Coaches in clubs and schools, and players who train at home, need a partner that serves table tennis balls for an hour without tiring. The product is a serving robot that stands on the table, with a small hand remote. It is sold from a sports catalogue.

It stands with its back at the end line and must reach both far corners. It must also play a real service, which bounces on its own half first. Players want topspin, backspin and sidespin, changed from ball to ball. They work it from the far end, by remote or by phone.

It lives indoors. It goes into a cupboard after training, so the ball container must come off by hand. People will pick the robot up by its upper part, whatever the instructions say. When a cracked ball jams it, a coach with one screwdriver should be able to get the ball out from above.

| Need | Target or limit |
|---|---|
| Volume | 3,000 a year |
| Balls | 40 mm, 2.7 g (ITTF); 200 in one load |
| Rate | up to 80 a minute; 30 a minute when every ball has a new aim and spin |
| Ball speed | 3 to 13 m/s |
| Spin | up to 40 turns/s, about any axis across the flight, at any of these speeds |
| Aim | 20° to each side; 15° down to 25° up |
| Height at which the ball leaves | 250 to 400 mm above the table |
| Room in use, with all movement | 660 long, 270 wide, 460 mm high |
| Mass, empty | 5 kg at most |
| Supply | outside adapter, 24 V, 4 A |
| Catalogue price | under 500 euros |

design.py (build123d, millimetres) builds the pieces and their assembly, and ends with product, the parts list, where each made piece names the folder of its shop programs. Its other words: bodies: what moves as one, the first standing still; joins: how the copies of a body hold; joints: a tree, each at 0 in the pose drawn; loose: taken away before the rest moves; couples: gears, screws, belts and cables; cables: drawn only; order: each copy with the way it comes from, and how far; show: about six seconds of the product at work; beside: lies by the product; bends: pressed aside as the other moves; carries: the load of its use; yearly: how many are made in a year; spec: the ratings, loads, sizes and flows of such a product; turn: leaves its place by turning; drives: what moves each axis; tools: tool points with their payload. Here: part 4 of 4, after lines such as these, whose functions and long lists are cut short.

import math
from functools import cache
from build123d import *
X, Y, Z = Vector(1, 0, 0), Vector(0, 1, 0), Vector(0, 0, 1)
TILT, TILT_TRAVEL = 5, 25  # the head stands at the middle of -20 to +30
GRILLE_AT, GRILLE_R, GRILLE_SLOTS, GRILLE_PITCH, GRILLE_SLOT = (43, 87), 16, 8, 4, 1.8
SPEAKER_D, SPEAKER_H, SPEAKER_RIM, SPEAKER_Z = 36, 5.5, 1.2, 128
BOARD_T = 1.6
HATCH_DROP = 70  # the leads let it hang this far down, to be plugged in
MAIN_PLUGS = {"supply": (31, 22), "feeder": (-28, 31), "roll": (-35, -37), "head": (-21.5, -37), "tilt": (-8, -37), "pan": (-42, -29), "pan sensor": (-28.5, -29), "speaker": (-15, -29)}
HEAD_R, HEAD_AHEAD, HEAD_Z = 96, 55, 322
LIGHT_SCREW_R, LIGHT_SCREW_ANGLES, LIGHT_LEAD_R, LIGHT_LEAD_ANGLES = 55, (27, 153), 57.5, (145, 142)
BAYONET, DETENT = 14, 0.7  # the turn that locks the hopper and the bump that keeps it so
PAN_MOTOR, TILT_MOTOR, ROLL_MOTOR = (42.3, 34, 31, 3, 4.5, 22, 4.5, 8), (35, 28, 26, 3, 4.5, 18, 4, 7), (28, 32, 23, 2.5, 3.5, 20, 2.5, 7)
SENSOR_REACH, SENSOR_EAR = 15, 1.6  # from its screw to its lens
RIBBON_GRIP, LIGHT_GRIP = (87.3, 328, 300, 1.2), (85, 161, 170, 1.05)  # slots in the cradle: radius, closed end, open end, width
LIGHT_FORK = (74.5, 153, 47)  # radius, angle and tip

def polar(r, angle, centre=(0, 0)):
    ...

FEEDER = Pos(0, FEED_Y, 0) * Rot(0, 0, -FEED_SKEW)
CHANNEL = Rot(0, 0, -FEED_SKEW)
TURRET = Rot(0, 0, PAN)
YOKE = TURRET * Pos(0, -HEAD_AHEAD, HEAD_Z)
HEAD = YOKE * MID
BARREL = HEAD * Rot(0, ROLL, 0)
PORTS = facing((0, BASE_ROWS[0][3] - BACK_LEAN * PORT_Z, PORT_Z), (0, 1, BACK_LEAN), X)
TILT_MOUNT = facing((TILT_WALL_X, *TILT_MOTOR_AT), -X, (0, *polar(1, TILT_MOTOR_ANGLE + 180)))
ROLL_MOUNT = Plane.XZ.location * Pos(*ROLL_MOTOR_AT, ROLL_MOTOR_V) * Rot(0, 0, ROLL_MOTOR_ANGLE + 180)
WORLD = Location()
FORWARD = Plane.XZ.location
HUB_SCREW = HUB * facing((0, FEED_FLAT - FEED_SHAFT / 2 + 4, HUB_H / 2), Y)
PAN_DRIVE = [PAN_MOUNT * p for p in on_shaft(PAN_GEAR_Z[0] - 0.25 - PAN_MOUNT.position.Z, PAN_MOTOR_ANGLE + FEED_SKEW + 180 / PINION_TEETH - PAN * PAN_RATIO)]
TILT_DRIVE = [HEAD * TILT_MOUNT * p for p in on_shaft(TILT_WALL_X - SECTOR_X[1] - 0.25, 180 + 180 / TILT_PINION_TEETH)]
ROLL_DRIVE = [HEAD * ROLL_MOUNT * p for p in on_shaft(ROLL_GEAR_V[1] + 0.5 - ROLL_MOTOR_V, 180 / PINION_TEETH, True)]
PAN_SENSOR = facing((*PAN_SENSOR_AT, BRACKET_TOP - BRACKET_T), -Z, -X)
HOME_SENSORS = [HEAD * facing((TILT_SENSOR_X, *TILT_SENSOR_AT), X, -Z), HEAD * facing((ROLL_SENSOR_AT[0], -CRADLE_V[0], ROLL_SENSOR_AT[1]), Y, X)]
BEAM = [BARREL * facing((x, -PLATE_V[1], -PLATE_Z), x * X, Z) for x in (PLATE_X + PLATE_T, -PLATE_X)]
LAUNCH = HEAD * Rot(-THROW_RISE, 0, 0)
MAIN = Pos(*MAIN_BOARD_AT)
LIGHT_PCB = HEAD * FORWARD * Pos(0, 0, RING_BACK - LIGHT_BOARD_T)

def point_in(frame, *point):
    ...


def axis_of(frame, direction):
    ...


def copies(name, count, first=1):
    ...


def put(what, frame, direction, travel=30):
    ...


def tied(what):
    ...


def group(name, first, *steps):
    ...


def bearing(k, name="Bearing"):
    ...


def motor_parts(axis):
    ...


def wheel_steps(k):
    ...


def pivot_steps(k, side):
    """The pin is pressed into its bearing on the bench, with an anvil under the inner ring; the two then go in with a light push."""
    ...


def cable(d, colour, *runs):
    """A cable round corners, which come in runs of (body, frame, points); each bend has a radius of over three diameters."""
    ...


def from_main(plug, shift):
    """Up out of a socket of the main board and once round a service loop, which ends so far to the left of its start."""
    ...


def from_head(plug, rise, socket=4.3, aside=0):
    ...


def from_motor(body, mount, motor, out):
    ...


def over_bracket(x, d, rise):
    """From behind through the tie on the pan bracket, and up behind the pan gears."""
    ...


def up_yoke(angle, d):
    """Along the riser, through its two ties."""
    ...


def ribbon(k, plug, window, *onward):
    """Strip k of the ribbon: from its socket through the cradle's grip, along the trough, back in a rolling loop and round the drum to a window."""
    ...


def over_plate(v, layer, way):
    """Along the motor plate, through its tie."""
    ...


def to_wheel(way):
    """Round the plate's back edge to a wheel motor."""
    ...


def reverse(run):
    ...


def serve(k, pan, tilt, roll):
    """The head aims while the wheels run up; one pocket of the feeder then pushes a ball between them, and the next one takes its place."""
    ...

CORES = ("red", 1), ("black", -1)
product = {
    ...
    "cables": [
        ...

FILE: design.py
        cable(2, "grey", from_main("pan sensor", 2.3), ("base", WORLD, [(-31, 96, 96), (-31, 79, 96)]), ("base", PAN_SENSOR, [(SENSOR_REACH, 22, 3), (SENSOR_REACH, 3.5, 3)])),
        *[cable(1.2, colour, ("base", MAIN * Pos(*MAIN_PLUGS["speaker"]) * Pos(s, 0), [(0, 0, BOARD_T + 6), (0, 0, 76 - s), (0, 20 + s, 76 - s), (-36, 20 + s, 82 - s), (-36, 10 + 2 * s, 98 - s), (20, 10 + 2 * s, 92 - s)]),
                ("base", Pos(*GRILLE_AT, SPEAKER_Z), [(-11, 3 * s, -18), (-11, 3 * s, -3.3)])) for colour, s in CORES],
        cable(3, "black", from_main("tilt", 3.3), over_bracket(3.6, 3, (22, 44, 158)), ("base", WORLD, [(23, 40, 180)]), up_yoke(45, 3),
              ("turret", YOKE, [(38, 60, -26)]), ("head", HEAD, [(60, 35, -34), (62, 32, -8)]), reverse(from_motor("head", HEAD * TILT_MOUNT, TILT_MOTOR, 16))),
        cable(3, "black", from_main("roll", 3.3), over_bracket(-3.6, 3, (-25, 45, 156)), ("base", WORLD, [(-24, 47, 182)]), up_yoke(130, 3),
              ("turret", YOKE, [(-31, 70, -12)]), ("head", HEAD, [(-42, 62, 15), (-62, 54, 6), (-68, 44, -10)]), reverse(from_motor("head", HEAD * ROLL_MOUNT, ROLL_MOTOR, 24))),
        cable(4, "black", from_main("head", 4), over_bracket(0, 4, (-20, 44, 156)), ("base", WORLD, [(-22, 39, 180)]), up_yoke(139, 4),
              ("turret", YOKE, [(-36, 50, -16)]), ("head", HEAD, [(-58, 26, -16)]), reverse(from_head("main", 38, 7))),
        cable(2, "grey", from_head("tilt sensor", 20), ("head", HEAD, [(66, 14, -22), (66, 3, 20)]), ("head", HOME_SENSORS[0], [(SENSOR_REACH, 0, 24), (SENSOR_REACH, 0, 5)])),
        cable(2, "grey", from_head("roll sensor", 16), ("head", HOME_SENSORS[1], [(SENSOR_REACH, 0, 20), (SENSOR_REACH, 0, 5)])),
        *[cable(1, colour, from_head("light", 20 + s, 4.5, 0.75 * s), ("head", HEAD * FORWARD, [(*polar(LIGHT_GRIP[0], LIGHT_GRIP[1] + 1 - s / 2), v) for v in (-15, 30)]),
                ("head", HEAD * FORWARD, [(*polar(82.5, 162 - s / 2), 40.5), *((*polar(LIGHT_FORK[0] + 0.15, LIGHT_FORK[1] + a), LIGHT_FORK[2] + 4.7 - 0.6 * s) for a in (3.5, -3.5))]),
                ("head", LIGHT_PCB, [(*polar(LIGHT_LEAD_R + out, angle), z) for out, z in ((5, -2.5), (0, -0.4))])) for (colour, s), angle in zip(CORES, LIGHT_LEAD_ANGLES)],
        ribbon(0, "wheel 1", 0, over_plate(-1.9, 1, 1), to_wheel(1)),
        ribbon(1, "wheel 2", 0, over_plate(0, 2, -1), to_wheel(-1)),
        ribbon(2, "beam receiver", 0, over_plate(1.9, 1, -1), ("barrel", BEAM[0], [(0, 9, 14), (SENSOR_REACH, 0, 14), (SENSOR_REACH, 0, 5)])),
        ribbon(3, "beam emitter", 180, ("barrel", BEAM[1], [(SENSOR_REACH, 0, 16), (SENSOR_REACH, 0, 5)])),
    ],
    "order": [
        {"put": ["Chassis-1"]},
        put(copies("Foot", 4), WORLD, -Z), put(copies("Foot screw", 4), WORLD, -Z),
        group("feeder", "Feeder bowl-1",
              put(["Feed gearbox-1", "Feed motor-1", "Feed shaft-1"], WORLD, -Z), put(copies("Gearbox screw", 4), WORLD, Z, 60),
              put("Rotor hub-1", WORLD, Z, 60), put("Set screw-4", HUB_SCREW, Z, 80)),
        put("@feeder", WORLD, Z, 110), put("Bowl cover-1", WORLD, Z, 130), put(copies("Bowl screw", 4), WORLD, Z, 140),
        group("channel", "Channel right-1", put("Channel left-1", CHANNEL, -X, 50), put(copies("Channel screw", 4), CHANNEL, -X, 50)),
        put("@channel", WORLD, Z, 130), put(copies("Channel foot screw", 2), WORLD, Z, 130),
        group("pan unit", "Pan bracket-1",
              group("pan motor", motor_parts("Pan"), put("Pinion-1", WORLD, Z), put("Set screw-1", PAN_DRIVE[2], Z)),
              put("@pan motor", WORLD, -Z, 120), put(copies("Pan motor screw", 4), WORLD, Z),
              put("Home sensor-1", WORLD, -Z, 100), put("Pan sensor screw-1", WORLD, -Z, 100),
              group("pan bearing", "Pan housing-1", put(bearing(1), WORLD, -Z), put(bearing(2), WORLD, Z), put("Turret-1", WORLD, -Z, 110),
                    put("Wave washer-1", WORLD, Z, 50), put("Retaining ring-1", WORLD, Z, 50)),
              put("@pan bearing", WORLD, Z), put(copies("Pan housing screw", 3), WORLD, Z, 120)),
        put("@pan unit", WORLD, Z, 150), put(copies("Bracket screw", 4), WORLD, Z, 210), tied("Bracket tie-1"),
        group("housing", "Base housing-1",
              put("Speaker-1", WORLD, -Z, 140), put(copies("Speaker screw", 2), WORLD, -Z, 140),
              put(copies("Hopper catch", 3), WORLD, Z), put(copies("Catch screw", 3), WORLD, -Z, 140),
              put("Power socket-1", PORTS, Z), {"put": ["Socket nut-1"], "path": [axis_of(PORTS, -25 * Z), [0, 0, -70]]}, put(["Power switch-1", "Switch rocker-1"], PORTS, Z)),
        put("@housing", WORLD, Z, 220), put(copies("Housing screw", 4), WORLD, -Z, 130),
        group("hatch", "Board hatch-1", put("Main board-1", WORLD, Z), put(copies("Main board screw", 4), WORLD, Z)),
        put("@hatch", WORLD, -Z, HATCH_DROP), put(copies("Hatch screw", 4), WORLD, -Z),
        put("Feed rotor-1", WORLD, Z, 100), put("Rotor screw-1", WORLD, Z, 100), put("Exit guide-1", WORLD, Z, 80),
        put(copies("Stirring spring", 2), WORLD, Z, 50), put(copies("Stirrer screw", 2), WORLD, Z, 130),
        put("Yoke left-1", YOKE, -X, 130), put("Yoke right-1", YOKE, X, 130), put(copies("Yoke screw", 5), YOKE, X, 130),
        put("Tilt sector-1", YOKE, X, 100), put(copies("Sector screw", 2), YOKE, X, 100), tied("Yoke tie-1"), tied("Yoke tie-2"),
        {"put": ["Column back cover-1"], "path": [[0, 0, 13], [0, 70, 0], [0, 0, 240]]},
        put("Column front cover-1", WORLD, -Y, 90), put(copies("Column screw", 4), WORLD, Y, 110),
        group("cradle", "Cradle-1",
              put(bearing(3), HEAD, Y, 70), put(copies("Keeper screw", 3), HEAD, Y, 70),
              put("Home sensor-2", HEAD, X, 70), put("Sensor screw-1", HEAD, X, 70), put("Home sensor-3", HEAD, Y, 70), put("Sensor screw-2", HEAD, Y, 70),
              put(motor_parts("Tilt"), HEAD, X, 90), put(copies("Tilt motor screw", 4), HEAD, -X, 130),
              group("roll motor", motor_parts("Roll"), put("Pinion-2", HEAD, -Y), put("Set screw-2", ROLL_DRIVE[2], Z)),
              put("@roll motor", HEAD, Y, 90), put(copies("Roll motor screw", 4), HEAD, -Y),
              put("Head board-1", HEAD, Y, 70), put(copies("Head board screw", 3), HEAD, Y, 70),
              group("barrel", "Barrel-1",
                    group("wheel unit", "Motor plate-1", *wheel_steps(1), *wheel_steps(2), tied("Plate tie-1")),
                    put("@wheel unit", BARREL, X, 60), put(copies("Plate screw", 3), BARREL, X),
                    put("Ball beam sensor-1", BARREL, X), put("Beam screw-1", BARREL, X), put("Ball beam sensor-2", BARREL, -X), put("Beam screw-2", BARREL, -X),
                    put("Retaining leaf-1", BARREL, -X, 40), put("Leaf screw-1", BARREL, -X),
                    group("drum", "Roll gear-1", put("Cable drum-1", HEAD, -Y), put(copies("Drum screw", 4), HEAD, -Y)), put("@drum", HEAD, Y, 50)),
              put("@barrel", HEAD, -Y, 50), put("Retaining ring-2", HEAD, Y, 70)),
        {**put("@cradle", HEAD * Rot(TILT_TRAVEL, 0, 0), -Y, 130), "turn": {"at": point_in(HEAD), "axis": axis_of(HEAD, X), "angle": TILT_TRAVEL}},
        *pivot_steps(1, X), *pivot_steps(2, -X),
        {"put": copies("Pivot clip", 2), "path": [axis_of(HEAD, -16 * Z), axis_of(HEAD, 130 * Y)]},
        {"put": ["Tilt pinion-1"], "path": [axis_of(HEAD, -13.5 * X), axis_of(HEAD, (0, 50, 60))]}, put("Set screw-3", TILT_DRIVE[2], Z, 60),
        group("front shell", "Head front shell-1",
              put("Light board-1", HEAD, Y, 80), put(copies("Light board screw", 2), HEAD, Y, 80), put("Light diffuser-1", HEAD, -Y), put("Outlet face-1", HEAD, -Y)),
        put("Front bush-1", HEAD, -Y), put("@front shell", HEAD, -Y, 100), put("Head back shell-1", HEAD, Y, 130), put(copies("Shell screw", 4), HEAD, Y, 110),
        put("Side cap-1", HEAD, X), put("Side cap-2", HEAD, -X),
        put("Neck right-1", TURRET, X, 120), put("Neck left-1", TURRET, -X, 130), put(copies("Neck screw", 2), TURRET, -X, 130),
        {**put("Hopper-1", WORLD, Z, 300), "turn": {"at": point_in(FEEDER), "axis": [0, 0, 1], "angle": BAYONET}},
        put("Ball-1", LAUNCH, -Y, 100),
        group("remote", "Remote top-1",
              put("Keypad-1", WORLD, -Z), put("Remote board-1", WORLD, -Z), put("Remote case-1", WORLD, -Z), put(copies("Remote screw", 4), WORLD, -Z),
              put("Battery door-1", WORLD, -Z), put(copies("Door screw", 2), WORLD, -Z)),
        put("@remote", WORLD, Z),
    ],
    "show": [{"light": True, "seconds": 0.3}, *serve(1, -34, -20, -60), *serve(2, -14, 22, -145), *serve(3, 6, 0, 25)],
    "spec": {"size": [None, None, HEAD_Z + HEAD_R], "grams": 4400, "volts": 24, "watts": 96},
}
